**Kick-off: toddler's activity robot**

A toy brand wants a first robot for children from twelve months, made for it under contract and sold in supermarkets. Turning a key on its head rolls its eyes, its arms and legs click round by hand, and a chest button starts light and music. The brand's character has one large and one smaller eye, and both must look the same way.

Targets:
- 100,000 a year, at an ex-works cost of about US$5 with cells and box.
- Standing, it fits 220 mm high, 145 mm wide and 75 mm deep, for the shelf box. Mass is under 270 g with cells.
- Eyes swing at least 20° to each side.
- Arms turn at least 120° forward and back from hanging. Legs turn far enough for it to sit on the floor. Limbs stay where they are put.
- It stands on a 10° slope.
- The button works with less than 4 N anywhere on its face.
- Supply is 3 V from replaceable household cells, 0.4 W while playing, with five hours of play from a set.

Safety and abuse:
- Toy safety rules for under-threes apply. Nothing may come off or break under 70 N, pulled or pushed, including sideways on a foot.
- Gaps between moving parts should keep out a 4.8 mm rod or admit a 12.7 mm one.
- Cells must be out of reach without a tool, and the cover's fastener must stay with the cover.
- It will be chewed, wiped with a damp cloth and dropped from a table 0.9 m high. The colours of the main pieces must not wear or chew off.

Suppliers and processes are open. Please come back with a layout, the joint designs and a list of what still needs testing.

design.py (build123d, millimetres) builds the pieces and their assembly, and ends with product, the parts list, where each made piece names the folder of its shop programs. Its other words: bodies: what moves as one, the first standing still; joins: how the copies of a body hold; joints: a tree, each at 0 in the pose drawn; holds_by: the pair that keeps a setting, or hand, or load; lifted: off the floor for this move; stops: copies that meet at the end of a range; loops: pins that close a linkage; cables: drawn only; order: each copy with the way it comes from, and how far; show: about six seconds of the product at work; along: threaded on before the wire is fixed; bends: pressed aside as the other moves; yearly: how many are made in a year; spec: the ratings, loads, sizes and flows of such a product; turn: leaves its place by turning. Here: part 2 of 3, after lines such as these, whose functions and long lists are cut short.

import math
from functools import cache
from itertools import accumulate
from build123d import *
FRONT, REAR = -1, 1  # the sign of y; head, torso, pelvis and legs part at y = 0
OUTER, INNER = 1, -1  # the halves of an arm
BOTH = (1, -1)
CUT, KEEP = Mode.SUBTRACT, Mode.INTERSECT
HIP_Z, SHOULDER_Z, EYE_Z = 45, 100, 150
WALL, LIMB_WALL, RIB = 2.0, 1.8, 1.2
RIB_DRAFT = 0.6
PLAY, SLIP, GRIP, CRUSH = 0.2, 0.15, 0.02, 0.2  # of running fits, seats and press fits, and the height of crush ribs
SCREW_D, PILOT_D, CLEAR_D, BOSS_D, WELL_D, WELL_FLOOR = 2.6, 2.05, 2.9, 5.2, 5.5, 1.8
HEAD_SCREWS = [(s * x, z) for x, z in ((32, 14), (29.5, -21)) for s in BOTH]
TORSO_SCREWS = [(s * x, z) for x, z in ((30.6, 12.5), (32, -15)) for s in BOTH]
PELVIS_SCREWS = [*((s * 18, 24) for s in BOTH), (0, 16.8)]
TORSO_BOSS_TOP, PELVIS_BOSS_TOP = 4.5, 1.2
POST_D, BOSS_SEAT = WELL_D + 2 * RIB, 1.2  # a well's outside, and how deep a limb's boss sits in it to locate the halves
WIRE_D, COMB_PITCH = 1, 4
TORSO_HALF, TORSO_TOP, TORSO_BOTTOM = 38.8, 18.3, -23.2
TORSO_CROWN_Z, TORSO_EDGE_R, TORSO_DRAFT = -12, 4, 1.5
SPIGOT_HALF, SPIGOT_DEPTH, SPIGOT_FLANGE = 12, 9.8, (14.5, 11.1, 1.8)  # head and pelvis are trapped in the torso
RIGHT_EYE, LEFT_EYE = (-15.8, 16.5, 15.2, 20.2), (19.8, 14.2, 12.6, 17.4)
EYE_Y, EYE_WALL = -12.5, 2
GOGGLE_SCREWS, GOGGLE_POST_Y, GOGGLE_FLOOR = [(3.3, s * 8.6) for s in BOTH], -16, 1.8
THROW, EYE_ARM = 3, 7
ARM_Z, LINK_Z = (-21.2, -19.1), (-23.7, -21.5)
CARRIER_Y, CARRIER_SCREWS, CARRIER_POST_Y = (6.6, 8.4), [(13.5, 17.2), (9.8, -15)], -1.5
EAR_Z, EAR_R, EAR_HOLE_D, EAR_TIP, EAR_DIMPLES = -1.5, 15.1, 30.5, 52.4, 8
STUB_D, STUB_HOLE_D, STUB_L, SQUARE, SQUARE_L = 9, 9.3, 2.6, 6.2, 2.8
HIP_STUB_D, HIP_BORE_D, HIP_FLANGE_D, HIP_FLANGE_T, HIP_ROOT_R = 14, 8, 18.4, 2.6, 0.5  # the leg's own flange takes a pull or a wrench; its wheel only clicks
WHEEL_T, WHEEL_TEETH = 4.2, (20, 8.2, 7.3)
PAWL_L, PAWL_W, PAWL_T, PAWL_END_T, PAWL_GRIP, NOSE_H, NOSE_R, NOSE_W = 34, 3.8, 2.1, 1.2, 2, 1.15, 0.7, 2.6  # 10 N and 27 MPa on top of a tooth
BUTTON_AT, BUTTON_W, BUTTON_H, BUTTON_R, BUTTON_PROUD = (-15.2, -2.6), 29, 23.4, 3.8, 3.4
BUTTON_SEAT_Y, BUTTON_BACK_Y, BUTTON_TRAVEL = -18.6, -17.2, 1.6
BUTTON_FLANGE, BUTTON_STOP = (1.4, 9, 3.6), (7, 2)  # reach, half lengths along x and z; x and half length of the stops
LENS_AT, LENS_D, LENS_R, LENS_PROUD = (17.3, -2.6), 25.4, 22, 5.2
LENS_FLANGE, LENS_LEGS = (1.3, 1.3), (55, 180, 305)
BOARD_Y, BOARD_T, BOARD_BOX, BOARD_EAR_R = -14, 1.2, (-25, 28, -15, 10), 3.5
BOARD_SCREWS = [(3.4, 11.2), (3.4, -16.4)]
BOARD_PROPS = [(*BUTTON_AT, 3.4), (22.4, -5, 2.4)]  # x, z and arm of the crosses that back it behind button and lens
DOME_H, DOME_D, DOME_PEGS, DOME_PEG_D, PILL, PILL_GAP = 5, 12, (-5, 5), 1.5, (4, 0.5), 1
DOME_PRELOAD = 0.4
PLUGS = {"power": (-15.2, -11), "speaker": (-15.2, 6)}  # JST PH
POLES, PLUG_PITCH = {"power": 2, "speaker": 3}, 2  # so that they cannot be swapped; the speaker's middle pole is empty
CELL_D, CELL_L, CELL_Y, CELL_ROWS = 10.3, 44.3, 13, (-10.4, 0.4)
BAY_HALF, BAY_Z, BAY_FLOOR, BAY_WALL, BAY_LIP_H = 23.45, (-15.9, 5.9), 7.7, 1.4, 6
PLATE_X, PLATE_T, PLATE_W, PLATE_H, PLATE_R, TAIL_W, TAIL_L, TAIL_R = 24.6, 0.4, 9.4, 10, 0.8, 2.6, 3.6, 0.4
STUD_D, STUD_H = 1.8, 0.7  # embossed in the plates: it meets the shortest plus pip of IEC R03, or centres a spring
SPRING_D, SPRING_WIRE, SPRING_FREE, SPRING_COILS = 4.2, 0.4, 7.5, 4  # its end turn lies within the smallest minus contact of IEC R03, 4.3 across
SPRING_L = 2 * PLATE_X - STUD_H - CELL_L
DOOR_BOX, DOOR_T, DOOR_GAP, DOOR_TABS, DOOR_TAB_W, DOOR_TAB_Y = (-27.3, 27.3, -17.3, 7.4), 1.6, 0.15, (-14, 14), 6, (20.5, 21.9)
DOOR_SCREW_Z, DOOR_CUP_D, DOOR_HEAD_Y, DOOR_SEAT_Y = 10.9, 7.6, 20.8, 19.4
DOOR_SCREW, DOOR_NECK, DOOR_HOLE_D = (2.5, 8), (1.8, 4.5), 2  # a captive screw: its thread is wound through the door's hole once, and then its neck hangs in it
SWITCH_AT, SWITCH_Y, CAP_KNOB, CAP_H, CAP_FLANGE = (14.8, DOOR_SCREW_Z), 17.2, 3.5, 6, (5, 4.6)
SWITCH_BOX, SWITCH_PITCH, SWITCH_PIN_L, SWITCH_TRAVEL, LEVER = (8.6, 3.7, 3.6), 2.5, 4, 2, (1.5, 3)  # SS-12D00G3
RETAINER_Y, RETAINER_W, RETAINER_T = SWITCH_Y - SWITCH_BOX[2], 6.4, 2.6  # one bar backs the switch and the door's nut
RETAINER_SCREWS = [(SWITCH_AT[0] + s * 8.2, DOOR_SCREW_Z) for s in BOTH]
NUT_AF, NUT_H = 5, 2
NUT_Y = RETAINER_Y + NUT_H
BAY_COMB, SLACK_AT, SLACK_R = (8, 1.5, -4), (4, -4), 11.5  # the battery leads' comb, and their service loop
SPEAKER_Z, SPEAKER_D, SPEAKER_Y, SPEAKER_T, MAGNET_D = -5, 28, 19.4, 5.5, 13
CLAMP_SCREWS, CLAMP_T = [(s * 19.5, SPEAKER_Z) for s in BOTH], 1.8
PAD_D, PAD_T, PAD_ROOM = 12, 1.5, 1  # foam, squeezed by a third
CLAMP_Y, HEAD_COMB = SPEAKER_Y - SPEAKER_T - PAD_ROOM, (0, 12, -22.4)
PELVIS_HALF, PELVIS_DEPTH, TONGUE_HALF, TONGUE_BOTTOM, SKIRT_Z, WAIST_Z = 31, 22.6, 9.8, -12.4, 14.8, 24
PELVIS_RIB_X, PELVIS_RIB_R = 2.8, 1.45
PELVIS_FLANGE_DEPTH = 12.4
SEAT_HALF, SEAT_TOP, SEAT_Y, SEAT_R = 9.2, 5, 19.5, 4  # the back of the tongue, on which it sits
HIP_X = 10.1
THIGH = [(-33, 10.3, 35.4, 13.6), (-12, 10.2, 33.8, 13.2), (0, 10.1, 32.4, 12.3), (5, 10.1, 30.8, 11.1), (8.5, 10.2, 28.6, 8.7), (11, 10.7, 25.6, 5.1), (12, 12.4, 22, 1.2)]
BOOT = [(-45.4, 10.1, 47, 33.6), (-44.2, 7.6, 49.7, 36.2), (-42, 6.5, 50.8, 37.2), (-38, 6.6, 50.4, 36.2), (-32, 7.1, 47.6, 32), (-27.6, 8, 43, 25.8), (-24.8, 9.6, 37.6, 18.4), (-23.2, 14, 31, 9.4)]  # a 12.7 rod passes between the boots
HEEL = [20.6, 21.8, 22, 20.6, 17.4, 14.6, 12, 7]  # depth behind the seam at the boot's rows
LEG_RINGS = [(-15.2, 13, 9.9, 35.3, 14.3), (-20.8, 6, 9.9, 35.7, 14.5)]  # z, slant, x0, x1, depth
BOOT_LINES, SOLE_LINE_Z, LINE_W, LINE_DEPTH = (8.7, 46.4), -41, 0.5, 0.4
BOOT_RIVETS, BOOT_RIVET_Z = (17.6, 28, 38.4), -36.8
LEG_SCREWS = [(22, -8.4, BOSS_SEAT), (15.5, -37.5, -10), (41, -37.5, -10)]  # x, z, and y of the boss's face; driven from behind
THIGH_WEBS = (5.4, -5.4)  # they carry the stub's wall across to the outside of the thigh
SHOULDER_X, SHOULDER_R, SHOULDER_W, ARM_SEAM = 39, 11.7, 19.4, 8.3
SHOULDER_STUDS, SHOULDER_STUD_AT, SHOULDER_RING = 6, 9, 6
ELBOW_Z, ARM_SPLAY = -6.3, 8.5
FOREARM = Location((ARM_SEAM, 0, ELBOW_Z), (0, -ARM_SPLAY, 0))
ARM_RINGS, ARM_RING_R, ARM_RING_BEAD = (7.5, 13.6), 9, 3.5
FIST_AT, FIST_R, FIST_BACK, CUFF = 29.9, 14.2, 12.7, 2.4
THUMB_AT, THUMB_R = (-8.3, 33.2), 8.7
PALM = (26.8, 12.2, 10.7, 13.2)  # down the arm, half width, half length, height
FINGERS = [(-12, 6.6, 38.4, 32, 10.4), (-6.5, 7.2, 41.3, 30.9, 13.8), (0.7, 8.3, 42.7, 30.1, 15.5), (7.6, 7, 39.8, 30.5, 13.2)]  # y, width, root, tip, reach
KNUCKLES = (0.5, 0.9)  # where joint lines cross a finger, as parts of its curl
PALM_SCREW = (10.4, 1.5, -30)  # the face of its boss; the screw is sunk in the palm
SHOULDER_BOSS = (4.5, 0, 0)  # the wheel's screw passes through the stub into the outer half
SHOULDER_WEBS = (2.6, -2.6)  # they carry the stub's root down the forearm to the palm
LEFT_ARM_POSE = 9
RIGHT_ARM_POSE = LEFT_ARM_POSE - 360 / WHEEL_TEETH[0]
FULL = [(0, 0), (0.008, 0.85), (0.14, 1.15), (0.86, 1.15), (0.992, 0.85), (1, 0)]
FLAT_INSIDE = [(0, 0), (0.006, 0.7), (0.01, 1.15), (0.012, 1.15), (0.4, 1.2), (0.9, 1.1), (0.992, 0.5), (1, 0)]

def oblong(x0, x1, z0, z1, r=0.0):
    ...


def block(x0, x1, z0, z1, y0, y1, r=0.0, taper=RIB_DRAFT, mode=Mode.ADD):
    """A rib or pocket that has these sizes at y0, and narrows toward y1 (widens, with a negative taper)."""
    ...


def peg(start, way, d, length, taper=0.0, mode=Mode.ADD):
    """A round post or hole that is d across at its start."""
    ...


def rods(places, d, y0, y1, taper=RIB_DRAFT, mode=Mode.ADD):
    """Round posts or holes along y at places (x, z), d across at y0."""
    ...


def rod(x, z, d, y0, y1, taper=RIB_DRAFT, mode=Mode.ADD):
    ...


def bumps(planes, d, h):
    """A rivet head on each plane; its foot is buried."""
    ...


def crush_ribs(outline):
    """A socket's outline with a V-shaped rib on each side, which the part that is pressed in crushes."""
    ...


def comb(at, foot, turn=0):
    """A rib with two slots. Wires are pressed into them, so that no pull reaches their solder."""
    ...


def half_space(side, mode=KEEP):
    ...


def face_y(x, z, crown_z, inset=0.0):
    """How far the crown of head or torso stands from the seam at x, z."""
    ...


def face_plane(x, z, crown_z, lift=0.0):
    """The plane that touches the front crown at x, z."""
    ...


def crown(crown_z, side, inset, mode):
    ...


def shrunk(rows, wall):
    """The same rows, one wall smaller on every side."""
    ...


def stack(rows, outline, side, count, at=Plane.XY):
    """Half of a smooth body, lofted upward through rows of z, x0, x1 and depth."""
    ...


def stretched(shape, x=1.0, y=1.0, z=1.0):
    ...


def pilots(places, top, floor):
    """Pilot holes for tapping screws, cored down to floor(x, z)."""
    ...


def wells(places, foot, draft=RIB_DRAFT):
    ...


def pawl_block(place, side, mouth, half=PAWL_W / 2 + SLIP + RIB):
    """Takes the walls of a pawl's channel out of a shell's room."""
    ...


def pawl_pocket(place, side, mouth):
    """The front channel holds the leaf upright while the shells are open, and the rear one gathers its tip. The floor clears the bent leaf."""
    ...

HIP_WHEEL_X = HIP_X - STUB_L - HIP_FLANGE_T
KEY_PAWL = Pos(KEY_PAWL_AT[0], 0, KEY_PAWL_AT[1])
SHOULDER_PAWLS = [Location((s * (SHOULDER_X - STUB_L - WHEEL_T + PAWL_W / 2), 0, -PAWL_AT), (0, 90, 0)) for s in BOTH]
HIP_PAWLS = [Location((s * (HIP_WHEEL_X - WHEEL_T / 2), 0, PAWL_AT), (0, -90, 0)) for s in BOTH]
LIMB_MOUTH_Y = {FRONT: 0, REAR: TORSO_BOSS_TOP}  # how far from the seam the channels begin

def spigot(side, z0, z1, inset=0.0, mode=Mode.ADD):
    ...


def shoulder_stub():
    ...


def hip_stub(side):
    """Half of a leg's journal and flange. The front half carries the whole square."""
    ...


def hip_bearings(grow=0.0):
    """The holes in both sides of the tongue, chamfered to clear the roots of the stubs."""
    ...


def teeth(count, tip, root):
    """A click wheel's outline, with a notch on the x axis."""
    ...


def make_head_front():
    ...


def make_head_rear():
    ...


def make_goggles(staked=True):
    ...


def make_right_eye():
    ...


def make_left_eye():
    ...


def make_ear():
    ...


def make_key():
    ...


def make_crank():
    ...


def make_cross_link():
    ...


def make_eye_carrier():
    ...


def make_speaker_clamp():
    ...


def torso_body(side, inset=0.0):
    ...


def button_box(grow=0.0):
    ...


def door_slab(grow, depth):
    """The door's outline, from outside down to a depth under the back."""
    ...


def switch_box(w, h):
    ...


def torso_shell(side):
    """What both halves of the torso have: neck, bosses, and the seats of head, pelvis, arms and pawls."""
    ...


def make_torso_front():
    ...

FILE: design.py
@cache
def make_torso_rear():
    low, high = CELL_ROWS
    slot = lambda s, z0, z1: block(s * (PLATE_X - 0.05), s * (PLATE_X + 0.55), z0 - 0.15, z1 + 0.15, BAY_FLOOR, 27, taper=-0.5, mode=CUT)
    with BuildPart() as part:
        add(torso_shell(REAR))
        wells(TORSO_SCREWS, TORSO_BOSS_TOP)
        rods(TORSO_SCREWS, BOSS_D + 2 * SLIP, TORSO_BOSS_TOP, 0, -RIB_DRAFT, CUT)
        add(door_slab(DOOR_GAP, DOOR_T), mode=CUT)
        block(-BAY_HALF, BAY_HALF, *BAY_Z, BAY_FLOOR, 27, taper=-RIB_DRAFT, mode=CUT)
        # Lips hold the plates, and keep the flat end of a reversed cell off them.
        for z in CELL_ROWS:
            block(-PLATE_X, PLATE_X, z - 3.4, z + 3.4, BAY_FLOOR, 27, taper=-0.5, mode=CUT)
            slot(1, z - PLATE_W / 2, z + PLATE_W / 2)
        slot(-1, low - PLATE_W / 2, high + PLATE_W / 2)
        block(-PLATE_X, -20, low, high, BAY_FLOOR, 27, taper=0, mode=CUT)
        block(-PLATE_X - 0.7, PLATE_X + 0.7, BAY_Z[0] - 0.15, BAY_Z[1] + 0.15, BAY_FLOOR + BAY_LIP_H, 27, taper=-RIB_DRAFT, mode=CUT)
        for s, z in ((1, low), (1, high), (-1, (low + high) / 2)):
            block(s * (PLATE_X - 0.5), s * (PLATE_X + 0.55), z - TAIL_W / 2 - PLAY, z + TAIL_W / 2 + PLAY, BAY_FLOOR - 2, BAY_FLOOR + 0.5, taper=0, mode=CUT)
        block(-14, 14, (low + high) / 2 - 0.6, (low + high) / 2 + 0.6, BAY_FLOOR, BAY_FLOOR + 2.5)
        for x in DOOR_TABS:
            x0, x1 = x - DOOR_TAB_W / 2 - PLAY, x + DOOR_TAB_W / 2 + PLAY
            block(x0, x1, DOOR_BOX[2] - 2.2, DOOR_BOX[2] - DOOR_GAP, 19.5, DOOR_TAB_Y[1] + 0.1, taper=0, mode=CUT)
            block(x0, x1, DOOR_BOX[2] - DOOR_GAP, BAY_Z[0] + 1, DOOR_TAB_Y[0] - 0.5, 26, taper=0, mode=CUT)
        rod(0, DOOR_SCREW_Z, DOOR_CUP_D + 0.1, DOOR_SEAT_Y, 27, -1, CUT)
        rod(0, DOOR_SCREW_Z, CLEAR_D, NUT_Y - 1, 27, -0.5, CUT)
        with BuildSketch(Plane((0, NUT_Y, DOOR_SCREW_Z), x_dir=(1, 0, 0), z_dir=(0, -1, 0))):
            add(crush_ribs(RegularPolygon(NUT_AF / 2 - GRIP, 6, major_radius=False, mode=Mode.PRIVATE)))
        extrude(amount=NUT_H + 1, mode=CUT)
        pilots(RETAINER_SCREWS, RETAINER_Y, lambda x, z: RETAINER_Y + 6.2)
        block(*switch_box(SWITCH_BOX[0] + PLAY, SWITCH_BOX[1] + PLAY), SWITCH_Y, SWITCH_Y - 4, taper=-RIB_DRAFT, mode=CUT)
        block(*switch_box(CAP_FLANGE[0] + SWITCH_TRAVEL + 0.4, CAP_FLANGE[1] + 2 * SLIP), SWITCH_Y + 1.4, SWITCH_Y - 4, taper=-RIB_DRAFT, mode=CUT)
        block(*switch_box(CAP_KNOB + SWITCH_TRAVEL + 0.6, CAP_KNOB + 2 * SLIP), SWITCH_Y + 1, 27, 0.3, -RIB_DRAFT, CUT)
        for x, z, arm in BOARD_PROPS:
            for w, h in ((RIB / 2, arm), (arm, RIB / 2)):
                block(x - w, x + w, z - h, z + h, BOARD_Y + BOARD_T + 0.1, BAY_FLOOR - 1, taper=-RIB_DRAFT)
        add(comb(BAY_COMB, BAY_FLOOR - 1, 90))
    return part.part


@cache
def make_retainer():
    """Screwed across the backs of the door's nut and of the switch, whose pins stand through its window."""
    end = RETAINER_SCREWS[0][0]
    with BuildPart() as part:
        with BuildSketch():
            with Locations((end / 2, 0)):
                SlotCenterToCenter(end, RETAINER_W)
            with Locations((0, 0), *[(x, 0) for x, _ in RETAINER_SCREWS]):
                Circle(CLEAR_D / 2, mode=CUT)
            with Locations((SWITCH_AT[0], 0)):
                RectangleRounded(2 * SWITCH_PITCH + 1.6, 2, 0.5, mode=CUT)
        extrude(amount=RETAINER_T)
    return part.part


@cache
def make_battery_door():
    with BuildPart() as part:
        add(door_slab(0, DOOR_T))
        rod(0, DOOR_SCREW_Z, DOOR_CUP_D - 0.2, DOOR_SEAT_Y, 22.6, -1)
        add(torso_body(REAR), mode=KEEP)
        rod(0, DOOR_SCREW_Z, WELL_D - PLAY, DOOR_HEAD_Y, 27, -1, CUT)
        rod(0, DOOR_SCREW_Z, DOOR_HOLE_D, 15, 27, 0, CUT)
        for x in DOOR_TABS:
            x0, x1, z = x - DOOR_TAB_W / 2, x + DOOR_TAB_W / 2, DOOR_BOX[2]
            block(x0, x1, z, z + 1.4, DOOR_TAB_Y[0], 23.2, taper=0)
            block(x0, x1, z - 1.8, z + 1.4, *DOOR_TAB_Y, taper=0)
            block(x / 2 - RIB / 2, x / 2 + RIB / 2, CELL_ROWS[0] - 3, CELL_ROWS[1] + 3, CELL_Y + CELL_D / 2 + 0.3, 23.6, taper=-RIB_DRAFT)
    return part.part


@cache
def make_button():
    """Its gauges are prints. With flanges on all four sides and the stops close by the dome, a press on any edge or corner moves the middle 1.1; the pill needs 0.6."""
    (x, z), back, (reach, long, short), (stop_x, stop_half) = BUTTON_AT, BUTTON_BACK_Y, BUTTON_FLANGE, BUTTON_STOP
    x0, x1, z0, z1 = button_box()
    with BuildPart() as room:
        block(*button_box(-1.6), back, -30, BUTTON_R - 1.6)
        crown(TORSO_CROWN_Z, FRONT, 1.6 - BUTTON_PROUD, KEEP)
    with BuildPart() as inside:
        for w, h in ((stop_x, 0.5), (0.5, 3.4)):  # a cross presses on the dome's rim
            block(x - w, x + w, z - h, z + h, BOARD_Y - DOME_H + DOME_PRELOAD, -30, taper=-0.5)
        for s in BOTH:
            block(x + s * stop_x - 0.5, x + s * stop_x + 0.5, z - stop_half, z + stop_half, BOARD_Y - BUTTON_TRAVEL, -30, taper=-0.5)
        crown(TORSO_CROWN_Z, FRONT, 0.8 - BUTTON_PROUD, KEEP)
    with BuildPart() as part:
        block(x0, x1, z0, z1, back, -30, BUTTON_R)
        crown(TORSO_CROWN_Z, FRONT, -BUTTON_PROUD, KEEP)
        fillet(part.faces().filter_by(GeomType.SPHERE)[0].edges(), 1.6)
        block(x - long, x + long, z0 - reach, z1 + reach, back, BUTTON_SEAT_Y, 1, 0)
        block(x0 - reach, x1 + reach, z - short, z + short, back, BUTTON_SEAT_Y, 1, 0)
        add(room.part, mode=CUT)
        add(inside.part)
    return part.part


def lens_dome(inset):
    with BuildPart() as part:
        rod(*LENS_AT, LENS_D - 2 * inset, -22, -32, RIB_DRAFT)
        rod(*LENS_AT, LENS_D - 2 * inset, -22, -16, -RIB_DRAFT)
        with Locations(face_plane(*LENS_AT, TORSO_CROWN_Z, LENS_PROUD - LENS_R).origin):
            Sphere(LENS_R - inset, mode=KEEP)
    return part.part


@cache
def make_lens():
    """Its target is a print."""
    with BuildPart() as flange:
        rod(*LENS_AT, LENS_D + 2 * LENS_FLANGE[0], -16, -26, 0)
        crown(TORSO_CROWN_Z, FRONT, WALL, KEEP)
    with BuildPart() as part:
        add(lens_dome(0))
        add(flange.part)
        crown(TORSO_CROWN_Z, FRONT, WALL + LENS_FLANGE[1], CUT)
        add(lens_dome(1.6), mode=CUT)
        for angle in LENS_LEGS:
            x, z, _ = Vector(*LENS_AT) + Vector(LENS_D / 2, 0).rotate(Axis.Z, angle)
            rod(x, z, 2.3, BOARD_Y, -face_y(x, z, TORSO_CROWN_Z, WALL + 0.7), -1)
    return part.part


def board_outline():
    """Seen from behind, about the torso's axis: the board's x is the torso's x, its y points down."""
    x0, x1, z0, z1 = BOARD_BOX
    with BuildSketch() as sketch:
        add(oblong(x0, x1, -z1, -z0, 1.5))
        for x, z in BOARD_SCREWS:
            with Locations((x, math.copysign(2, z) - z)):
                SlotCenterToCenter(4, 2 * BOARD_EAR_R, rotation=90)
        fillet([v for v in sketch.vertices() if abs(v.X - BOARD_SCREWS[0][0]) < 4 and min(abs(v.Y + z0), abs(v.Y + z1)) < 0.01], 1)
    return sketch.sketch


@cache
def make_board():
    with BuildPart() as part:
        with BuildSketch():
            add(board_outline())
            with Locations(*[(x, -z) for x, z in BOARD_SCREWS]):
                Circle(CLEAR_D / 2, mode=CUT)
            with Locations(*[(BUTTON_AT[0] + x, -BUTTON_AT[1]) for x in DOME_PEGS]):
                Circle(DOME_PEG_D / 2, mode=CUT)
        extrude(amount=BOARD_T)
    return part.part


@cache
def make_contact_dome():
    rim, pill_r, pill_top = DOME_D / 2, PILL[0] / 2, PILL_GAP + PILL[1]
    with BuildPart() as part:
        with BuildSketch(Plane.XZ):
            Polygon((0, pill_top), (pill_r + 0.2, pill_top), (pill_r + 0.3, 2.5), (rim - 2.1, 0.7), (rim - 2, 0), (rim, 0), (rim, 1.1), (rim - 1.7, 1.1),
                    (2.7, 3), (2.6, DOME_H), (1.8, DOME_H), (1.7, DOME_H - 1.6), (0, DOME_H - 1.6), align=None)  # the hollow top gives overtravel
        revolve(axis=Axis.Z)
        for x in DOME_PEGS:  # pulled through the board until their barbs spring open behind it
            peg((x, 0, 0), (0, 0, -1), DOME_PEG_D + 2 * GRIP, BOARD_T + 0.1)
            peg((x, 0, -BOARD_T - 0.1), (0, 0, -1), DOME_PEG_D + 2 * CRUSH, 1.4, 12)
    return part.part


def plate(studs, flat):
    """A battery plate about the foot of its contact face (x = 0); the tail is bent over under the bay's floor."""
    width = studs[-1] - studs[0] + PLATE_W
    drop = BAY_WALL - TAIL_R + 0.05
    bend = math.pi / 2 * (TAIL_R + PLATE_T / 2)
    with BuildPart() as part:
        with BuildSketch(Plane.YZ):
            with Locations((PLATE_H / 2, 0)):
                RectangleRounded(PLATE_H, width, PLATE_R)
            with Locations((0, 0)):
                Rectangle(drop + flat * (bend + TAIL_L), TAIL_W, align=(Align.MAX, Align.CENTER))
        extrude(amount=PLATE_T)
        for z in studs:
            for x, mode in ((0, Mode.ADD), (PLATE_T, CUT)):
                peg((x, CELL_Y - BAY_FLOOR, z), (-1, 0, 0), STUD_D + 2 * STUD_H, STUD_H, 45, mode)
        if not flat:
            with BuildSketch():
                with Locations((-TAIL_R, -drop)):
                    Circle(TAIL_R + PLATE_T)
                    Circle(TAIL_R, mode=CUT)
                    Rectangle(2, 2, align=(Align.MIN, Align.MAX), mode=KEEP)
                with Locations((-TAIL_R, -drop - TAIL_R)):
                    Rectangle(TAIL_L, PLATE_T, align=(Align.MAX, Align.MAX))
            extrude(amount=TAIL_W / 2, both=True)
    return part.part


@cache
def make_terminal(flat=False):
    return plate([0], flat)


@cache
def make_bridge(flat=False):
    return plate([z - sum(CELL_ROWS) / 2 for z in CELL_ROWS], flat)


@cache
def make_cell_spring():
    with BuildPart() as part:
        with BuildSketch():
            Circle(SPRING_D / 2)
            Circle(SPRING_D / 2 - SPRING_WIRE, mode=CUT)
        extrude(amount=SPRING_L)
    return part.part


@cache
def make_switch_cap():
    with BuildPart() as part:
        with BuildSketch():
            RectangleRounded(*CAP_FLANGE, 0.5)
        extrude(amount=1)
        for z, w in ((1, CAP_KNOB), (CAP_H, CAP_KNOB - 0.1)):
            with BuildSketch(Plane.XY.offset(z)):
                Rectangle(w, w)
        loft(ruled=True)
        fillet(part.edges().group_by(Axis.Z)[-1], 0.4)
        with BuildSketch():
            add(crush_ribs(Rectangle(LEVER[0] - 2 * GRIP, LEVER[0] - 2 * GRIP, mode=Mode.PRIVATE)))
        extrude(amount=LEVER[1] - SLIP, mode=CUT)
    return part.part


# ---------------------------------------------------------------- click joints


@cache
def make_click_wheel():
    with BuildPart() as part:
        with BuildSketch():
            add(teeth(*WHEEL_TEETH))
            Circle(CLEAR_D / 2, mode=CUT)
        extrude(amount=WHEEL_T)
        with BuildSketch():
            add(crush_ribs(Rectangle(SQUARE - 2 * GRIP, SQUARE - 2 * GRIP, rotation=45, mode=Mode.PRIVATE)))
        extrude(amount=SQUARE_L, mode=CUT)
        with BuildSketch():
            Rectangle(SQUARE + 0.6, SQUARE + 0.6, rotation=45)
        extrude(amount=0.7, taper=45, mode=CUT)
    return part.part


@cache
def make_pawl():
    """A leaf along y with its nose toward -x, thinner toward its rests so that it bends evenly. The nose is drawn 0.4 into its notch, of which the journal's play takes half."""
    end, rest, swing, lead = PAWL_L / 2, PAWL_L / 2 - PAWL_GRIP, 0.3, 0.5  # the tips are bevelled: to swing in the socket, and to find the funnel
    with BuildPart() as part:
        with BuildSketch():
            Polygon((0, 0), (PAWL_T, 0), (PAWL_END_T, rest), (PAWL_END_T, end), (swing, end), (0, rest), align=None)
            mirror(about=Plane.XZ)
        extrude(amount=PAWL_W / 2, both=True)
        chamfer([e for e in part.edges().filter_by(Axis.X) if abs(e.center().Y) > rest], lead)
        with BuildSketch():
            with BuildLine():
                nose = CenterArc((NOSE_R - NOSE_H, 0), NOSE_R, 115, 130)
                Polyline(nose @ 1, (0.65, -1.3), (0.65, 1.3), nose @ 0)
            make_face()
        extrude(amount=NOSE_W / 2, both=True)
    return part.part


# ---------------------------------------------------------------- pelvis

TORSO_FLOOR, TORSO_FLOOR_R = SHOULDER_Z + TORSO_BOTTOM - HIP_Z, 202


def pelvis_bowl(side, inset):
    """Waist ring, skirt and the round that the tongue is cut from: turned, then stretched to an oval."""
    d, low = PELVIS_DEPTH - inset, TONGUE_BOTTOM + inset
    waist, top = (d - 2.2, WAIST_Z), (d - 3.4, TORSO_FLOOR + 4)
    with BuildPart() as turned:
        with BuildSketch(Plane.XZ):
            with BuildLine():
                Polyline(top, (0, top[1]), (0, low), (1, low))
                Spline((1, low), (d * 0.53, low + 3.4), (d * 0.88, low + 13.6 - inset * 0.6), (d, SKIRT_Z + 1), waist, tangents=((1, 0), (-0.45, 1)))
                if inset:
                    Line(waist, top)
                else:
                    ThreePointArc(waist, (d - 0.9, WAIST_Z + 4.4), (top[0], top[1] - 1.4))
                    Line((top[0], top[1] - 1.4), top)
            make_face()
        revolve(axis=Axis.Z, revolution_arc=200)
    return stretched(turned.part.rotate(Axis.Z, 80 - side * 90), x=(PELVIS_HALF - inset) / d)


def seat(inset):
    with BuildPart() as part:
        block(inset - SEAT_HALF, SEAT_HALF - inset, TONGUE_BOTTOM + inset + 0.15, SEAT_TOP - inset, 0, SEAT_Y - inset, SEAT_R - inset)
        fillet(part.faces().sort_by(Axis.Y)[-1].edges(), SEAT_R - inset - 1)
    return part.part


@cache
def pelvis_body(side, inset=0.0):
    with BuildPart() as part:
        add(pelvis_bowl(side, inset))
        for s in BOTH:
            block(s * (TONGUE_HALF - inset), s * 60, -40, SKIRT_Z + inset, -side * 0.5, side * 30, 4 + inset, -0.8, CUT)
        half_space(side)
        if not inset:
            bowl = part.faces().filter_by(GeomType.BSPLINE).sort_by(SortBy.AREA)[-1]
            fillet([e for e in bowl.edges() if side * e.center().Y > 1.5 and abs(e.center().X) > 5 and e.center().Z < SKIRT_Z + 1], 1.6)
        if side == REAR:
            add(seat(inset))
        rod(0, TORSO_FLOOR - 0.1 - inset + TORSO_FLOOR_R, 2 * TORSO_FLOOR_R, 0, side * 30, -RIB_DRAFT, CUT)
    return part.part


@cache
def pelvis_shell(side):
    half, _, thick = SPIGOT_FLANGE
    with BuildPart() as room:
        add(pelvis_body(side, WALL))
        for place in HIP_PAWLS:
            pawl_block(place, side, LIMB_MOUTH_Y[side], TONGUE_HALF - 1 - abs(place.position.X))
        rods(PELVIS_SCREWS, BOSS_D if side == FRONT else POST_D, 0, side * 27, -RIB_DRAFT if side == FRONT else -1, CUT)
    with BuildPart() as flange:
        block(-half, half, TORSO_FLOOR, TORSO_FLOOR + WALL + thick + 0.4, 0, side * PELVIS_FLANGE_DEPTH)
        with Locations((0, 0, SHOULDER_Z - HIP_Z)):
            add(torso_body(side, WALL + 0.1), mode=KEEP)
    with BuildPart() as shell:
        add(pelvis_body(side))
        spigot(side, TORSO_FLOOR - 1, TORSO_FLOOR + WALL + 1.5)
        add(flange.part)
        add(room.part, mode=CUT)
        spigot(side, TORSO_FLOOR - 3.5, TORSO_FLOOR + 6, LIMB_WALL, CUT)
        add(hip_bearings(), mode=CUT)
        for s in BOTH:
            peg((s * (HIP_WHEEL_X - PLAY), 0, 0), (s, 0, 0), HIP_FLANGE_D + 2 * PLAY, HIP_FLANGE_T + 2 * PLAY, mode=CUT)
        for place in HIP_PAWLS:
            pawl_pocket(place, side, LIMB_MOUTH_Y[side])
    return shell.part


@cache
def make_pelvis_front():
    with BuildPart() as rib:
        with BuildSketch(Plane.XZ):
            SlotCenterToCenter(6, 2 * PELVIS_RIB_R, rotation=90)
            split(bisect_by=Plane.YZ)
        revolve(axis=Axis.Z)
    with BuildPart() as part:
        add(pelvis_shell(FRONT))
        for s in BOTH:
            with Locations(Location((s * PELVIS_RIB_X, 0.65 - PELVIS_DEPTH, SKIRT_Z + 2.8), (-5, 0, 90))):
                add(rib.part)
        rods(PELVIS_SCREWS, BOSS_D, 0, PELVIS_BOSS_TOP, 0)
        pilots(PELVIS_SCREWS, PELVIS_BOSS_TOP, lambda x, z: -12 if x else -19)
    return part.part


@cache
def make_pelvis_rear():
    with BuildPart() as part:
        add(pelvis_shell(REAR))
        wells(PELVIS_SCREWS, PELVIS_BOSS_TOP, 1)
        rods(PELVIS_SCREWS, BOSS_D + PLAY, PELVIS_BOSS_TOP, 0, -5, CUT)
    return part.part


# ---------------------------------------------------------------- legs


@cache
def boot(side, inset=0.0):
    rows = [(z, x0, x1, toe if side == FRONT else heel) for (z, x0, x1, toe), heel in zip(BOOT, HEEL)]
    with BuildPart() as part:
        add(stack(shrunk(rows, inset), FULL, side, 24))
        block(-10, 60, inset - HIP_Z, 0, 0, side * 45, taper=0.55, mode=KEEP)
    return part.part


def thigh(side, inset=0.0):
    return stack(shrunk([(THIGH[0][0] - 2 * inset, *THIGH[0][1:]), *THIGH[1:]], inset), FLAT_INSIDE, side, 24)


def leg_ring(side, z, slant, x0, x1, depth):
    w = (x1 - x0) / 2 / math.cos(math.radians(slant))
    rows = [(3.8 * math.sin(a), -w + 2.6 * (1 - math.cos(a)), w - 3.4 * (1 - math.cos(a)), depth - 3.4 * (1 - math.cos(a))) for a in map(math.radians, range(-75, 76, 25))]
    return stack(rows, FLAT_INSIDE, side, 9, Plane(Location(((x0 + x1) / 2, 0, z), (0, -slant, 0))))


@cache
def leg_body(side, inset):
    with BuildPart() as part:
        add(boot(side, inset))
        add(thigh(side, inset))
    return part.part


def boot_line(side, x, way):
    """A V-groove round one flank of the boot. One side lies along the pull and the other across it, so both its edges are blunt."""
    wall = Plane((x - way * LINE_W / 2, 0, 0), z_dir=Vector(way, 0, 0).rotate(Axis.Z, side * way * RIB_DRAFT))
    with BuildPart() as part:
        block(wall.origin.X, x + way * 2, SOLE_LINE_Z + 0.1, -15, 0, side * 40, taper=-RIB_DRAFT)
        extrude(section(boot(side, LINE_DEPTH - 0.05), wall, mode=Mode.PRIVATE), 5, dir=(1, 0, 0), both=True, mode=CUT)
    return part.part


@cache
def leg(side):
    """Half of the left leg, about the middle of the hips."""
    with BuildPart() as lines:
        block(-5, 60, SOLE_LINE_Z - LINE_W / 2, SOLE_LINE_Z + LINE_W / 2, -side, side * 40, taper=-RIB_DRAFT)
        add(boot(side, LINE_DEPTH), mode=CUT)
    with BuildPart() as room:
        add(leg_body(side, LIMB_WALL))
        for x, z, face in LEG_SCREWS:
            rod(x, z, *((BOSS_D, min(face, 0)) if side == FRONT else (POST_D, face - BOSS_SEAT)), side * 40, -RIB_DRAFT, CUT)
        for z in THIGH_WEBS:
            block(HIP_X, 40, z - 0.7, z + 0.7, 0, side * 20, taper=-RIB_DRAFT, mode=CUT)
    with BuildPart() as part:
        add(boot(side))
        add(lines.part, mode=CUT)
        for x, way in zip(BOOT_LINES, (-1, 1)):
            add(boot_line(side, x, way), mode=CUT)
        add(thigh(side))
        for ring in LEG_RINGS:
            add(leg_ring(side, *ring))
        add(room.part, mode=CUT)
        if side == FRONT:
            toe = [min(boot(side).find_intersection_points(Axis((x, -60, BOOT_RIVET_Z), (0, 1, 0))), key=lambda hit: hit[0].Y) for x in BOOT_RIVETS]
            bumps([Plane(point, z_dir=normal) for point, normal in toe], 3.8, 1)
        add(hip_stub(side))
        peg((HIP_X - STUB_L, 0, 0), (1, 0, 0), HIP_BORE_D, STUB_L + LIMB_WALL + 1, mode=CUT)
        for x, z, face in LEG_SCREWS:
            if side == FRONT:
                if face > 0:
                    rod(x, z, BOSS_D, 0, face, 0)
                wall = min(point.Y for point, _ in leg_body(side, LIMB_WALL).find_intersection_points(Axis((x, 0, z), (0, 1, 0))))
                pilots([(x, z)], face, lambda x, z: wall + 0.5)
            else:
                if face < 0:
                    rod(x, z, POST_D, face - BOSS_SEAT, 0, -RIB_DRAFT)
                wells([(x, z)], face)
                rod(x, z, BOSS_D + PLAY, face, face - BOSS_SEAT, -5, CUT)
    return part.part


def other_hand(left):
    with BuildPart() as part:
        add(left)
        mirror(about=Plane.YZ, mode=Mode.REPLACE)
    return part.part


def make_left_leg_front():
    return leg(FRONT)


def make_left_leg_rear():
    return leg(REAR)


def make_right_leg_front():
    return other_hand(leg(FRONT))


def make_right_leg_rear():
    return other_hand(leg(REAR))


# ---------------------------------------------------------------- arms


def seam_x(z):
    return ARM_SEAM + max(ELBOW_Z - z, 0) * math.tan(math.radians(ARM_SPLAY))


def arm_side(side):
    """All that lies on one side of the arm's seam."""
    seam = [(seam_x(z), z) for z in (40, ELBOW_Z, -80)]
    with BuildPart() as part:
        with BuildSketch(Plane.XZ):
            Polygon(*[(side * 70, 40), *seam, (side * 70, -80)][::side], align=None)
        extrude(amount=50, both=True)
    return part.part


def dome(r, h, side, full=0.56):
    """A round cap on the forearm's seam, with a short foot past it."""
    with BuildPart() as part:
        with BuildSketch(Plane.XZ):
            with BuildLine():
                curve = Bezier((-side * 0.3, r), (side * h * full, r - 0.15), (side * h, r * full), (side * h, 0))
                Polyline(curve @ 1, (-side * 0.3, 0), curve @ 0)
            make_face()
        revolve(axis=Axis.X)
    return part.part


def finger(y, width, root, tip, reach):
    """A curled finger: an arc from its root at the mitt's rim to a round tip, leaning toward the middle of the fist."""
    r, a, b = width / 2 + 0.5, reach - width / 2 - 0.5, root - tip
    big = (a * a + b * b - r * r) / (2 * (b - r))
    centre, hub = Vector(-a, -tip), Vector(0, big - root)
    knuckle, nail = centre + (centre - hub).normalized() * r, centre + Vector(0, r).rotate(Axis.Z, 14)
    with BuildPart() as part:
        with BuildSketch(Plane.XZ):
            with BuildLine():
                curl = TangentArc((0, -root), knuckle, tangent=(-1, 0))
                TangentArc(knuckle, nail, tangent=curl % 1)
                Polyline(nail, (0, nail.Y - nail.X * math.tan(math.radians(14))), (0, -root))
            make_face()
        extrude(amount=width / 2, both=True)
        fillet([e for e in part.edges() if e.bounding_box().size.Y < 0.01 and e.center().X < -0.5], width / 2 - 0.25)
        for t in KNUCKLES:
            outward, point = (Plane.XZ.from_local_coords(v) for v in ((curl @ t - hub).normalized(), curl @ t))
            across = Plane(point - outward * width / 2, x_dir=(0, 1, 0), z_dir=Vector(0, 1, 0).cross(outward))
            add(Solid.make_torus(width / 2 + 0.22, 0.42, across, major_angle=180), mode=CUT)
    return part.part.moved(Location((-0.3, y, 0), (0, 0, y * 0.6 + 1.5)))


def finger_room(y, width, root, tip, reach, inset):
    """The oval pocket that cores a finger out; it lies square to the shoulder's face."""
    long = root - tip - inset - 0.8
    pocket = stretched(dome(long, reach - inset - 0.4, INNER), y=(width / 2 - inset + 0.3) / long)
    return pocket.moved(Location((1.3, y * 0.95, -tip - 0.9), (0, ARM_SPLAY, 0)))


@cache
def forearm(side, inset):
    with BuildPart() as part:
        with BuildSketch(Plane.XZ):
            with Locations((0, -11.5)):
                Rectangle(ARM_RING_R - 2 - inset, 19, align=(Align.MIN, Align.CENTER))
            if not inset:
                with Locations(*[(ARM_RING_R - ARM_RING_BEAD, -s) for s in ARM_RINGS]):
                    Circle(ARM_RING_BEAD)
        revolve(axis=Axis.Z)
        for (y, s), r, h in (((0, FIST_AT), FIST_R, FIST_BACK), (THUMB_AT, THUMB_R, THUMB_R)):
            with Locations((0, y, -s)):
                if side == OUTER:
                    add(dome(r - inset, h - inset, OUTER))
                else:
                    add(Solid.make_cone(r - inset + 0.05, r - inset - 0.4, CUFF + 0.3 - inset * 0.9, Plane((0.3, 0, 0), x_dir=(0, 0, 1), z_dir=(-1, 0, 0))))
        if side == INNER:
            s, wide, long, high = PALM
            with Locations((0, 0, -s)):
                add(stretched(dome(long - inset, high - inset, INNER, 0.66), y=(wide - inset) / (long - inset)))
            for row in FINGERS:
                add(finger_room(*row, inset) if inset else finger(*row))
    return part.part


def shoulder_curve(inset=0.0):
    r, w = SHOULDER_R - inset, SHOULDER_W - inset
    return Edge.make_bezier((ARM_SEAM + 0.6, r), (w - 4.4, r - 0.2), (w, r * 0.68), (w, 0))


@cache
def arm_body(side, inset=0.0):
    curve = shoulder_curve(inset)
    with BuildPart() as part:
        with BuildSketch() as section:
            with BuildLine():
                add(curve)
                Polyline(curve @ 1, (inset, 0), (inset, SHOULDER_R - inset - 0.25), curve @ 0)
            make_face()
            fillet(section.vertices().group_by(Axis.X)[0].sort_by(Axis.Y)[-1], 1)
        revolve(axis=Axis.X)
        with Locations(FOREARM):
            add(forearm(side, inset))
        add(arm_side(side), mode=KEEP)
    return part.part


def on_shoulder(r):
    """The point and normal of the shoulder's cap at radius r, in the xy plane."""
    curve = shoulder_curve()
    t = min((k / 100 for k in range(100)), key=lambda t: abs((curve @ t).Y - r))
    return curve @ t, (curve % t).rotate(Axis.Z, 90)


@cache
def arm(side):
    """Half of the left arm, hanging from the origin."""
    with BuildPart() as room:
        add(arm_body(side, LIMB_WALL))
        for x, y, z in (SHOULDER_BOSS, PALM_SCREW):
            if side == INNER:
                peg((seam_x(z) + 1, y, z), (-1, 0, 0), POST_D, 25, -RIB_DRAFT, CUT)
            else:
                peg((x, y, z), (1, 0, 0), BOSS_D, 25, -RIB_DRAFT, CUT)
        if side == INNER:
            with BuildSketch(Plane.YZ.offset(-5)), Locations(*[(y, SHOULDER_R) for y in SHOULDER_WEBS]):
                Rectangle(1.6, SHOULDER_R - PALM_SCREW[2], align=(Align.CENTER, Align.MAX))
            extrude(amount=20, taper=RIB_DRAFT, mode=CUT)
    with BuildPart() as part:
        add(arm_body(side))
        add(room.part, mode=CUT)
        if side == INNER:
            shoulder_stub()
            for face in (SHOULDER_BOSS, PALM_SCREW):
                peg(face, (1, 0, 0), BOSS_D + PLAY, 4, -2, CUT)
                peg(face, (-1, 0, 0), CLEAR_D, 11, -0.5, CUT)
            peg(Vector(PALM_SCREW) - (WELL_FLOOR, 0, 0), (-1, 0, 0), WELL_D, 16, -RIB_DRAFT, CUT)
        else:
            for x, y, z in (SHOULDER_BOSS, PALM_SCREW):
                wall = max(point.X for point, _ in arm_body(side, LIMB_WALL).find_intersection_points(Axis((x, y, z + PILOT_D / 2), (1, 0, 0))))
                peg((x, y, z), (1, 0, 0), BOSS_D, seam_x(z) + 1 - x, -RIB_DRAFT)
                peg((x, y, z), (1, 0, 0), PILOT_D, wall - x, 0.5, CUT)
            point, normal = on_shoulder(SHOULDER_STUD_AT)
            turns = [k * 360 / SHOULDER_STUDS for k in range(SHOULDER_STUDS)]
            bumps([Plane(point.rotate(Axis.X, turn), z_dir=normal.rotate(Axis.X, turn)) for turn in turns], 2.8, 0.8)
            point, _ = on_shoulder(SHOULDER_RING)
            add(Solid.make_torus(point.Y, 0.35, Plane.YZ.offset(point.X)), mode=CUT)
    return part.part


def make_left_arm_inner():
    return arm(INNER)


def make_left_arm_outer():
    return arm(OUTER)


def make_right_arm_inner():
    return other_hand(arm(INNER))


def make_right_arm_outer():
    return other_hand(arm(OUTER))

# ---------------------------------------------------------------- bought parts


def turned(*points):
    with BuildPart() as part:
        with BuildSketch(Plane.XZ):
            Polygon(*points, align=None)
        revolve(axis=Axis.Z)
    return part.part


def pan_screw(d, length, point, point_d, head_d, head_h):
    with BuildPart() as part:
        add(turned((0, -length), (point_d / 2, -length), (d / 2, point - length), (d / 2, 0), (head_d / 2, 0), (head_d / 2, head_h * 0.55), (head_d / 3, head_h), (0, head_h)))
        with Locations((0, 0, head_h)):
            Box(2.6, 0.6, 2.4, mode=CUT)
            Box(0.6, 2.6, 2.4, mode=CUT)
    return part.part


def make_screw():
    return pan_screw(SCREW_D, 8, 2.08, 0.5, 4.9, 2.16)


def make_carrier_screw():
    return pan_screw(SCREW_D, 16, 2.08, 0.5, 4.9, 2.16)


def make_wheel_screw():
    return pan_screw(SCREW_D, 20, 2.08, 0.5, 4.9, 2.16)


def make_door_screw():
    (d, length), (neck_d, neck_l) = DOOR_SCREW, DOOR_NECK
    with BuildPart() as part:
        add(pan_screw(d, length, 0.3, 1.9, 5, 2.1))
        with BuildSketch():
            Circle(d)
            Circle(neck_d / 2, mode=CUT)
        extrude(amount=-neck_l, mode=CUT)
    return part.part


def make_door_nut():
    with BuildPart() as part:
        with BuildSketch():
            RegularPolygon(NUT_AF / 2, 6, major_radius=False)
            Circle(DOOR_SCREW[0] / 2, mode=CUT)
        extrude(amount=NUT_H)
    return part.part


def make_cell():
    r, shoulder = CELL_D / 2, CELL_L - 1.2
    return turned((0, 0), (r - 0.4, 0), (r, 0.5), (r, shoulder - 0.5), (r - 0.4, shoulder), (1.85, shoulder), (1.85, CELL_L), (0, CELL_L))


def make_speaker():
    r, magnet = SPEAKER_D / 2, MAGNET_D / 2
    with BuildPart() as part:
        add(turned((0, -SPEAKER_T), (magnet, -SPEAKER_T), (magnet, -2.8), (r - 2, -2), (r, -2), (r, 0), (r - 1.2, 0), (4, -1.4), (0, -0.8)))
        with Locations(*[(s * 2, 10.4, -2.6) for s in BOTH]):
            Box(2, 2.6, 1)
    return part.part


def make_speaker_pad():
    with BuildPart() as part:
        Cylinder(PAD_D / 2, PAD_T, align=(Align.CENTER, Align.CENTER, Align.MIN))
    return part.part


def make_switch_body():
    w, h, t = SWITCH_BOX
    with BuildPart() as part:
        Box(w, h, t, align=(Align.CENTER, Align.CENTER, Align.MAX))
        Box(LEVER[0] + SWITCH_TRAVEL, LEVER[0] + 0.1, 2, align=(Align.CENTER, Align.CENTER, Align.MAX), mode=CUT)
        with Locations(*[(x, 0, -t - SWITCH_PIN_L / 2) for x in (-SWITCH_PITCH, 0, SWITCH_PITCH)]):
            Box(0.6, 0.3, SWITCH_PIN_L)
    return part.part


def make_switch_slider():
    with BuildPart() as part:
        with BuildSketch(Plane.XY.offset(-1.95)):
            Rectangle(LEVER[0], LEVER[0])
        extrude(amount=LEVER[1] + 1.95)
    return part.part


def make_socket(poles=POLES["power"]):
    with BuildPart() as part:
        Box(poles * PLUG_PITCH + 1.9, 4.5, 6, align=(Align.CENTER, Align.CENTER, Align.MIN))
        with Locations((0, 0, 1.2)):
            Box(poles * PLUG_PITCH + 0.9, 3.5, 5, align=(Align.CENTER, Align.CENTER, Align.MIN), mode=CUT)
        with Locations((0, -2, 1.2)):
            Box(1.4, 1, 5, align=(Align.CENTER, Align.CENTER, Align.MIN), mode=CUT)
    return part.part


def make_plug(poles=POLES["power"]):
    with BuildPart() as part:
        with Locations((0, 0, 1.2)):
            Box(poles * PLUG_PITCH + 0.9 + 4 * GRIP, 3.5, 4.9, align=(Align.CENTER, Align.CENTER, Align.MIN))
        with Locations((0, -1.9, 1.2)):
            Box(1.2, 0.6, 4.9, align=(Align.CENTER, Align.CENTER, Align.MIN))
        with Locations((0, 0, 6.1)):
            Box(poles * PLUG_PITCH + 1.8, 4.5, 1.9, align=(Align.CENTER, Align.CENTER, Align.MIN))
    return part.part


def make_speaker_socket():
    return make_socket(POLES["speaker"])


def make_speaker_plug():
    return make_plug(POLES["speaker"])


def make_carbon_pill():
    with BuildPart() as part:
        Cylinder(PILL[0] / 2, PILL[1], align=(Align.CENTER, Align.CENTER, Align.MIN))
    return part.part


# ---------------------------------------------------------------- places

HEAD, TORSO, HIPS = Pos(0, 0, EYE_Z), Pos(0, 0, SHOULDER_Z), Pos(0, 0, HIP_Z)
LEFT_ARM = TORSO * Pos(SHOULDER_X, 0, 0) * Rot(LEFT_ARM_POSE, 0, 0)
RIGHT_ARM = TORSO * Pos(-SHOULDER_X, 0, 0) * Rot(RIGHT_ARM_POSE, 0, 0)
SQUARE_TURN = Rot(-LEFT_ARM_POSE, 0, 0)
LIMBS = {"left arm": (LEFT_ARM * SQUARE_TURN, 1), "right arm": (RIGHT_ARM * SQUARE_TURN, -1),
         "left leg": (HIPS * Pos(HIP_X, 0, 0), 1), "right leg": (HIPS * Pos(-HIP_X, 0, 0), -1)}
ARMS = [(LEFT_ARM, 1), (RIGHT_ARM, -1)]
CELL_LOW, CELL_HIGH = CELL_ROWS
SLIDER_AT = (SWITCH_AT[0] + SWITCH_TRAVEL / 2, SWITCH_AT[1])  # switched on


def on_y(at, y, side=REAR):
    """A place whose z axis points to the front or the rear."""
    return Plane((at[0], y, at[1]), x_dir=(1, 0, 0), z_dir=(0, side, 0)).location


def on_x(x, y, z, way, up=1):
    """A place whose z axis points along x."""
    return Plane((x, y, z), x_dir=(0, 0, up), z_dir=(way, 0, 0)).location


if __name__ == "__main__":
    screw, carrier_screw, ear, wheel, pawl = make_screw(), make_carrier_screw(), make_ear(), make_click_wheel(), make_pawl()
    cell, terminal, spring, wheel_screw = make_cell(), make_terminal(), make_cell_spring(), make_wheel_screw()
    assembly = Compound(children=[
        TORSO * make_torso_front(),  # Torso front-1
        TORSO * make_torso_rear(),  # Torso rear-1
        TORSO * make_button(),  # Button-1
        TORSO * make_lens(),  # Lens-1
        TORSO * on_y((0, 0), BOARD_Y) * make_board(),  # Board-1
        TORSO * on_y(BUTTON_AT, BOARD_Y, FRONT) * make_contact_dome(),  # Contact dome-1
        TORSO * on_y(BUTTON_AT, BOARD_Y - PILL_GAP, FRONT) * make_carbon_pill(),  # Carbon pill-1
        TORSO * on_y(PLUGS["power"], BOARD_Y + BOARD_T) * make_socket(),  # Socket-1
        TORSO * on_y(PLUGS["power"], BOARD_Y + BOARD_T) * make_plug(),  # Plug-1
        TORSO * on_y(PLUGS["speaker"], BOARD_Y + BOARD_T) * make_speaker_socket(),  # Speaker socket-1
        TORSO * on_y(PLUGS["speaker"], BOARD_Y + BOARD_T) * make_speaker_plug(),  # Speaker plug-1
        *[TORSO * Pos(PLATE_X, BAY_FLOOR, z) * terminal for z in CELL_ROWS],  # Terminal
        TORSO * Pos(-PLATE_X, BAY_FLOOR, sum(CELL_ROWS) / 2) * Rot(0, 180, 0) * make_bridge(),  # Bridge-1
        *[TORSO * on_x(-s * PLATE_X, CELL_Y, z, s) * spring for s, z in zip(BOTH, CELL_ROWS)],  # Cell spring
        *[TORSO * on_x(s * (PLATE_X - STUD_H - CELL_L), CELL_Y, z, s) * cell for s, z in zip(BOTH, CELL_ROWS)],  # Cell
        TORSO * make_battery_door(),  # Battery door-1
        TORSO * on_y((0, DOOR_SCREW_Z), DOOR_HEAD_Y) * make_door_screw(),  # Door screw-1
        TORSO * on_y((0, DOOR_SCREW_Z), NUT_Y, FRONT) * make_door_nut(),  # Door nut-1
        TORSO * on_y(SWITCH_AT, SWITCH_Y) * make_switch_body(),  # Switch body-1
        TORSO * on_y(SLIDER_AT, SWITCH_Y) * make_switch_slider(),  # Switch slider-1
        TORSO * on_y(SLIDER_AT, SWITCH_Y + SLIP) * make_switch_cap(),  # Switch cap-1
        TORSO * on_y((0, DOOR_SCREW_Z), RETAINER_Y, FRONT) * make_retainer(),  # Retainer-1
        HEAD * make_head_front(),  # Head front-1
        HEAD * make_head_rear(),  # Head rear-1
        HEAD * make_goggles(),  # Goggles-1
        HEAD * Pos(RIGHT_EYE[0], EYE_Y, 0) * make_right_eye(),  # Right eye-1
        HEAD * Pos(LEFT_EYE[0], EYE_Y, 0) * make_left_eye(),  # Left eye-1
        *[HEAD * Pos(0, 0, EAR_Z) * Rot(0, 0, turn) * ear for turn in (0, 180)],  # Ear
        HEAD * make_key(),  # Key-1
        HEAD * make_crank(),  # Crank-1
        HEAD * Pos(0, 0, LINK_Z[0]) * make_cross_link(),  # Cross link-1
        HEAD * make_eye_carrier(),  # Eye carrier-1
        HEAD * on_y((0, SPEAKER_Z), SPEAKER_Y) * make_speaker(),  # Speaker-1
        HEAD * on_y((0, SPEAKER_Z), CLAMP_Y) * make_speaker_pad(),  # Speaker pad-1
        HEAD * on_y((0, SPEAKER_Z), CLAMP_Y, FRONT) * make_speaker_clamp(),  # Speaker clamp-1
        HIPS * make_pelvis_front(),  # Pelvis front-1
        HIPS * make_pelvis_rear(),  # Pelvis rear-1
        LEFT_ARM * make_left_arm_inner(),  # Left arm inner-1
        LEFT_ARM * make_left_arm_outer(),  # Left arm outer-1
        RIGHT_ARM * make_right_arm_inner(),  # Right arm inner-1
        RIGHT_ARM * make_right_arm_outer(),  # Right arm outer-1
        HIPS * make_left_leg_front(),  # Left leg front-1
        HIPS * make_left_leg_rear(),  # Left leg rear-1
        HIPS * make_right_leg_front(),  # Right leg front-1
        HIPS * make_right_leg_rear(),  # Right leg rear-1
        *[place * SQUARE_TURN * on_x(-s * STUB_L, 0, 0, -s) * wheel for place, s in ARMS],  # Click wheel
        *[HIPS * on_x(s * HIP_WHEEL_X, 0, 0, -s) * wheel for s in BOTH],  # Click wheel
        *[TORSO * place * pawl for place in SHOULDER_PAWLS],  # Pawl
        *[HIPS * place * pawl for place in HIP_PAWLS],  # Pawl
        HEAD * KEY_PAWL * pawl,  # Pawl-5
        *[place * on_x(-s * (STUB_L + WHEEL_T), 0, 0, -s) * wheel_screw for place, s in ARMS],  # Wheel screw
        *[place * on_x(s * (PALM_SCREW[0] - WELL_FLOOR), *PALM_SCREW[1:], -s) * screw for place, s in ARMS],  # Palm screw
        *[HIPS * on_y((s * x, z), face + WELL_FLOOR) * screw for s in BOTH for x, z, face in LEG_SCREWS],  # Leg screw
        *[TORSO * on_y(at, RETAINER_Y - RETAINER_T, FRONT) * screw for at in RETAINER_SCREWS],  # Retainer screw
        *[HEAD * on_y(at, GOGGLE_POST_Y + GOGGLE_FLOOR) * screw for at in GOGGLE_SCREWS],  # Goggle screw
        *[HEAD * on_y(at, CARRIER_Y[1]) * carrier_screw for at in CARRIER_SCREWS],  # Carrier screw
        *[HEAD * on_y(at, CLAMP_Y - CLAMP_T, FRONT) * screw for at in CLAMP_SCREWS],  # Clamp screw
        *[TORSO * on_y(at, BOARD_Y + BOARD_T) * screw for at in BOARD_SCREWS],  # Board screw
        *[HEAD * on_y(at, WELL_FLOOR) * screw for at in HEAD_SCREWS],  # Head screw
        *[TORSO * on_y(at, TORSO_BOSS_TOP + WELL_FLOOR) * screw for at in TORSO_SCREWS],  # Torso screw
        *[HIPS * on_y(at, PELVIS_BOSS_TOP + WELL_FLOOR) * screw for at in PELVIS_SCREWS],  # Pelvis screw
    ])


# ---------------------------------------------------------------- product

RED, YELLOW, GREEN, BLUE, WHITE = "#c4161f plastic", "#f7bd12 plastic", "#72c11e plastic", "#1287dd plastic", "#f4f2ec plastic"
ACETAL = "acetal (POM)"
SWITCH = "slide switch SS-12D00G3 SPDT 0.3 A 30 V"
PLUGGED = {"Plug-1": "Socket-1", "Speaker plug-1": "Speaker socket-1"}
ARM_RANGE, HIP_RANGE = (-144, 139), (-92.5, 92.5)  # forward is positive; the fist meets the head, the shin the pelvis rim
ABUSE = 70  # newtons: the pull test of toys for small children, taken for a push too
UP, DOWN, BACK, FORE, ACROSS = [0, 0, 1], [0, 0, -1], [0, 1, 0], [0, -1, 0], [-1, 0, 0]
LINK_PIN_Y, LINK_MID_Z = EYE_Y + EYE_ARM, EYE_Z + sum(LINK_Z) / 2


def made(name, finish, material="ABS", **words):
    return name, {"folder": name.lower().replace(" ", "_"), "material": material, "finish": finish, **words}


def copies(name, count):
    return [f"{name}-{k + 1}" for k in range(count)]


def put(names, way=BACK, travel=40):
    return {"put": [names] if isinstance(names, str) else names, "from": way, "travel": travel}


def limb_halves(limb):
    return [f"{limb.capitalize()} {half}-1" for half in (("inner", "outer") if "arm" in limb else ("front", "rear"))]


def limb_screws(k, limb):
    return [f"Wheel screw-{k}", f"Palm screw-{k}"] if "arm" in limb else copies("Leg screw", (k - 2) * len(LEG_SCREWS))[-len(LEG_SCREWS):]


def limb_steps(k, limb, s):
    (first, second), outward, inward = limb_halves(limb), [s, 0, 0], [-s, 0, 0]
    return {"group": limb, "steps": [{"put": [first]}, put(second, outward if "arm" in limb else BACK, 25),
                                     put(f"Click wheel-{k}", inward, 15), put(limb_screws(k, limb), inward if "arm" in limb else BACK)]}


def wire(colour, *way):
    return {"d": WIRE_D, "finish": f"{colour} plastic", "through": [["frame", [x, y, z + SHOULDER_Z], list(heading)] for (x, y, z), heading in way]}


def pole(plug, s):
    """Where a wire goes into a plug."""
    return (PLUGS[plug][0] + s * (POLES[plug] - 1) * PLUG_PITCH / 2, BOARD_Y + BOARD_T + 8, PLUGS[plug][1]), (0, -1, 0)


def in_comb(s):
    """Where a wire lies in the comb under the bay."""
    return (BAY_COMB[0], BAY_COMB[1] + 1.6, BAY_COMB[2] + s * COMB_PITCH / 2), (-1, 0, 0)


def service_loop(s):
    """100 of lead between comb and plug, so that the back lies beside the front while it is plugged in. It is stowed as one turn between the board's props."""
    (x, z), r, turn = SLACK_AT, SLACK_R + s * WIRE_D, range(150, 511, 60)
    return [((x + r * math.cos(a), in_comb(s)[0][1] - k * (1.1 - s * 0.3), z + r * math.sin(a)), (-math.sin(a), -0.1, math.cos(a))) for k, a in enumerate(map(math.radians, turn))]


TAIL_X, TAIL_Y, PIN_Y = PLATE_X - TAIL_R - TAIL_L + 0.6, BAY_FLOOR - BAY_WALL - 0.7, RETAINER_Y - SWITCH_PIN_L + 0.2
SPEAKER_TAG = (SPEAKER_Y - 3.1, EYE_Z - SHOULDER_Z + SPEAKER_Z - 10.4)

product = {
    "name": "Activity robot toy",
    "yearly": 100000,
    "pieces": dict([
        *(made(name, RED) for name in ("Head front", "Head rear", "Torso front", "Torso rear", "Battery door", "Switch cap")),
        made("Goggles", YELLOW, set=True),
        made("Ear", YELLOW),
        *(made(name, GREEN) for name in ("Key", "Pelvis front", "Pelvis rear")),
        *(made(half[:-2], BLUE) for limb in LIMBS for half in limb_halves(limb)),
        made("Button", BLUE),
        made("Lens", "#d9701a clear plastic"),  # transparent ABS
        *(made(name, WHITE) for name in ("Right eye", "Left eye", "Eye carrier", "Speaker clamp", "Retainer")),
        *(made(name, WHITE, ACETAL) for name in ("Crank", "Cross link", "Click wheel")),
        made("Pawl", WHITE, ACETAL, flexible=True),
        made("Contact dome", "grey rubber", "silicone"),
        made("Board", RED, "FR4"),
        *(made(name, "nickel", "steel DC01", set=True) for name in ("Terminal", "Bridge")),
        made("Cell spring", "nickel", "spring steel"),
        *((f"{name} screw", {"bought": "TAPPING 2.6x8"}) for name in ("Palm", "Leg", "Goggle", "Clamp", "Board", "Retainer", "Head", "Torso", "Pelvis")),
        ("Carrier screw", {"bought": "TAPPING 2.6x16"}),
        ("Wheel screw", {"bought": "TAPPING 2.6x20"}),
        ("Door screw", {"bought": "captive pan head screw M2.5x8, cross recess, neck 1.8 x 4.5", "finish": "zinc steel", "material": "steel", "grams": 0.45,
                        "threads": [{"male": True, "d": DOOR_SCREW[0], "pitch": 0.45, "from": [0, 0, -DOOR_NECK[1]], "to": [0, 0, -DOOR_SCREW[1]]}]}),
        ("Door nut", {"bought": "ISO4032 M2.5"}),
        ("Cell", {"bought": "CELL AAA"}),
        ("Speaker", {"bought": "speaker 28 mm 8 ohm 0.25 W", "finish": "zinc steel", "material": "steel", "grams": 5}),
        ("Speaker pad", {"bought": "self-adhesive EVA foam pad 12 x 1.5", "finish": "black rubber", "material": "foam", "grams": 0.02}),
        ("Switch body", {"bought": SWITCH, "finish": "zinc steel", "material": "steel", "grams": 0.3}),
        ("Switch slider", {"bought": SWITCH, "finish": "black plastic", "material": "PA6", "grams": 0.05}),
        ("Socket", {"bought": "JST PH header B2B-PH-K 2 A", "finish": "white plastic", "material": "PA6", "grams": 0.1}),
        ("Plug", {"bought": "JST PH plug PHR-2 with crimp contacts 2 A", "finish": "white plastic", "material": "PA6", "grams": 0.1}),
        ("Speaker socket", {"bought": "JST PH header B3B-PH-K 2 A", "finish": "white plastic", "material": "PA6", "grams": 0.15}),
        ("Speaker plug", {"bought": "JST PH plug PHR-3 with two crimp contacts 2 A", "finish": "white plastic", "material": "PA6", "grams": 0.1}),
        ("Carbon pill", {"bought": "conductive carbon pill 4 x 0.5", "finish": "black rubber", "material": "rubber", "grams": 0.01}),
    ]),
    "bodies": {
        "frame": ["Torso front-1"],
        **{limb: [*limb_halves(limb), f"Click wheel-{k}", *limb_screws(k, limb)] for k, limb in enumerate(LIMBS, 1)},
        "key": ["Key-1", "Crank-1"],
        "right eye": ["Right eye-1"],
        "left eye": ["Left eye-1"],
        "link": ["Cross link-1"],
        "button": ["Button-1"],
        "switch": ["Switch slider-1", "Switch cap-1"],
    },
    "joins": [
        *([f"Click wheel-{k}", limb_halves(limb)[0], "press"] for k, limb in enumerate(LIMBS, 1)),  # at the hips each wheel also bars the other's way off its square
        ["Goggles-1", "Head front-1", "stake"],
        ["Crank-1", "Key-1", "press"],
        ["Switch cap-1", "Switch slider-1", "press"],
        ["Door nut-1", "Torso rear-1", "press"],
        ["Contact dome-1", "Board-1", "press"],
        ["Carbon pill-1", "Contact dome-1", "overmould"],  # it rides with the dome, and meets the board after 0.6 of the button's travel
        ["Speaker pad-1", "Speaker clamp-1", "glue"],
        ["Cell spring-1", "Bridge-1", "solder"],
        ["Cell spring-2", "Terminal-2", "solder"],
        *([socket, "Board-1", "solder"] for socket in PLUGGED.values()),
        *([plug, socket, "press"] for plug, socket in PLUGGED.items()),  # a friction lock that a hand pulls apart
    ],
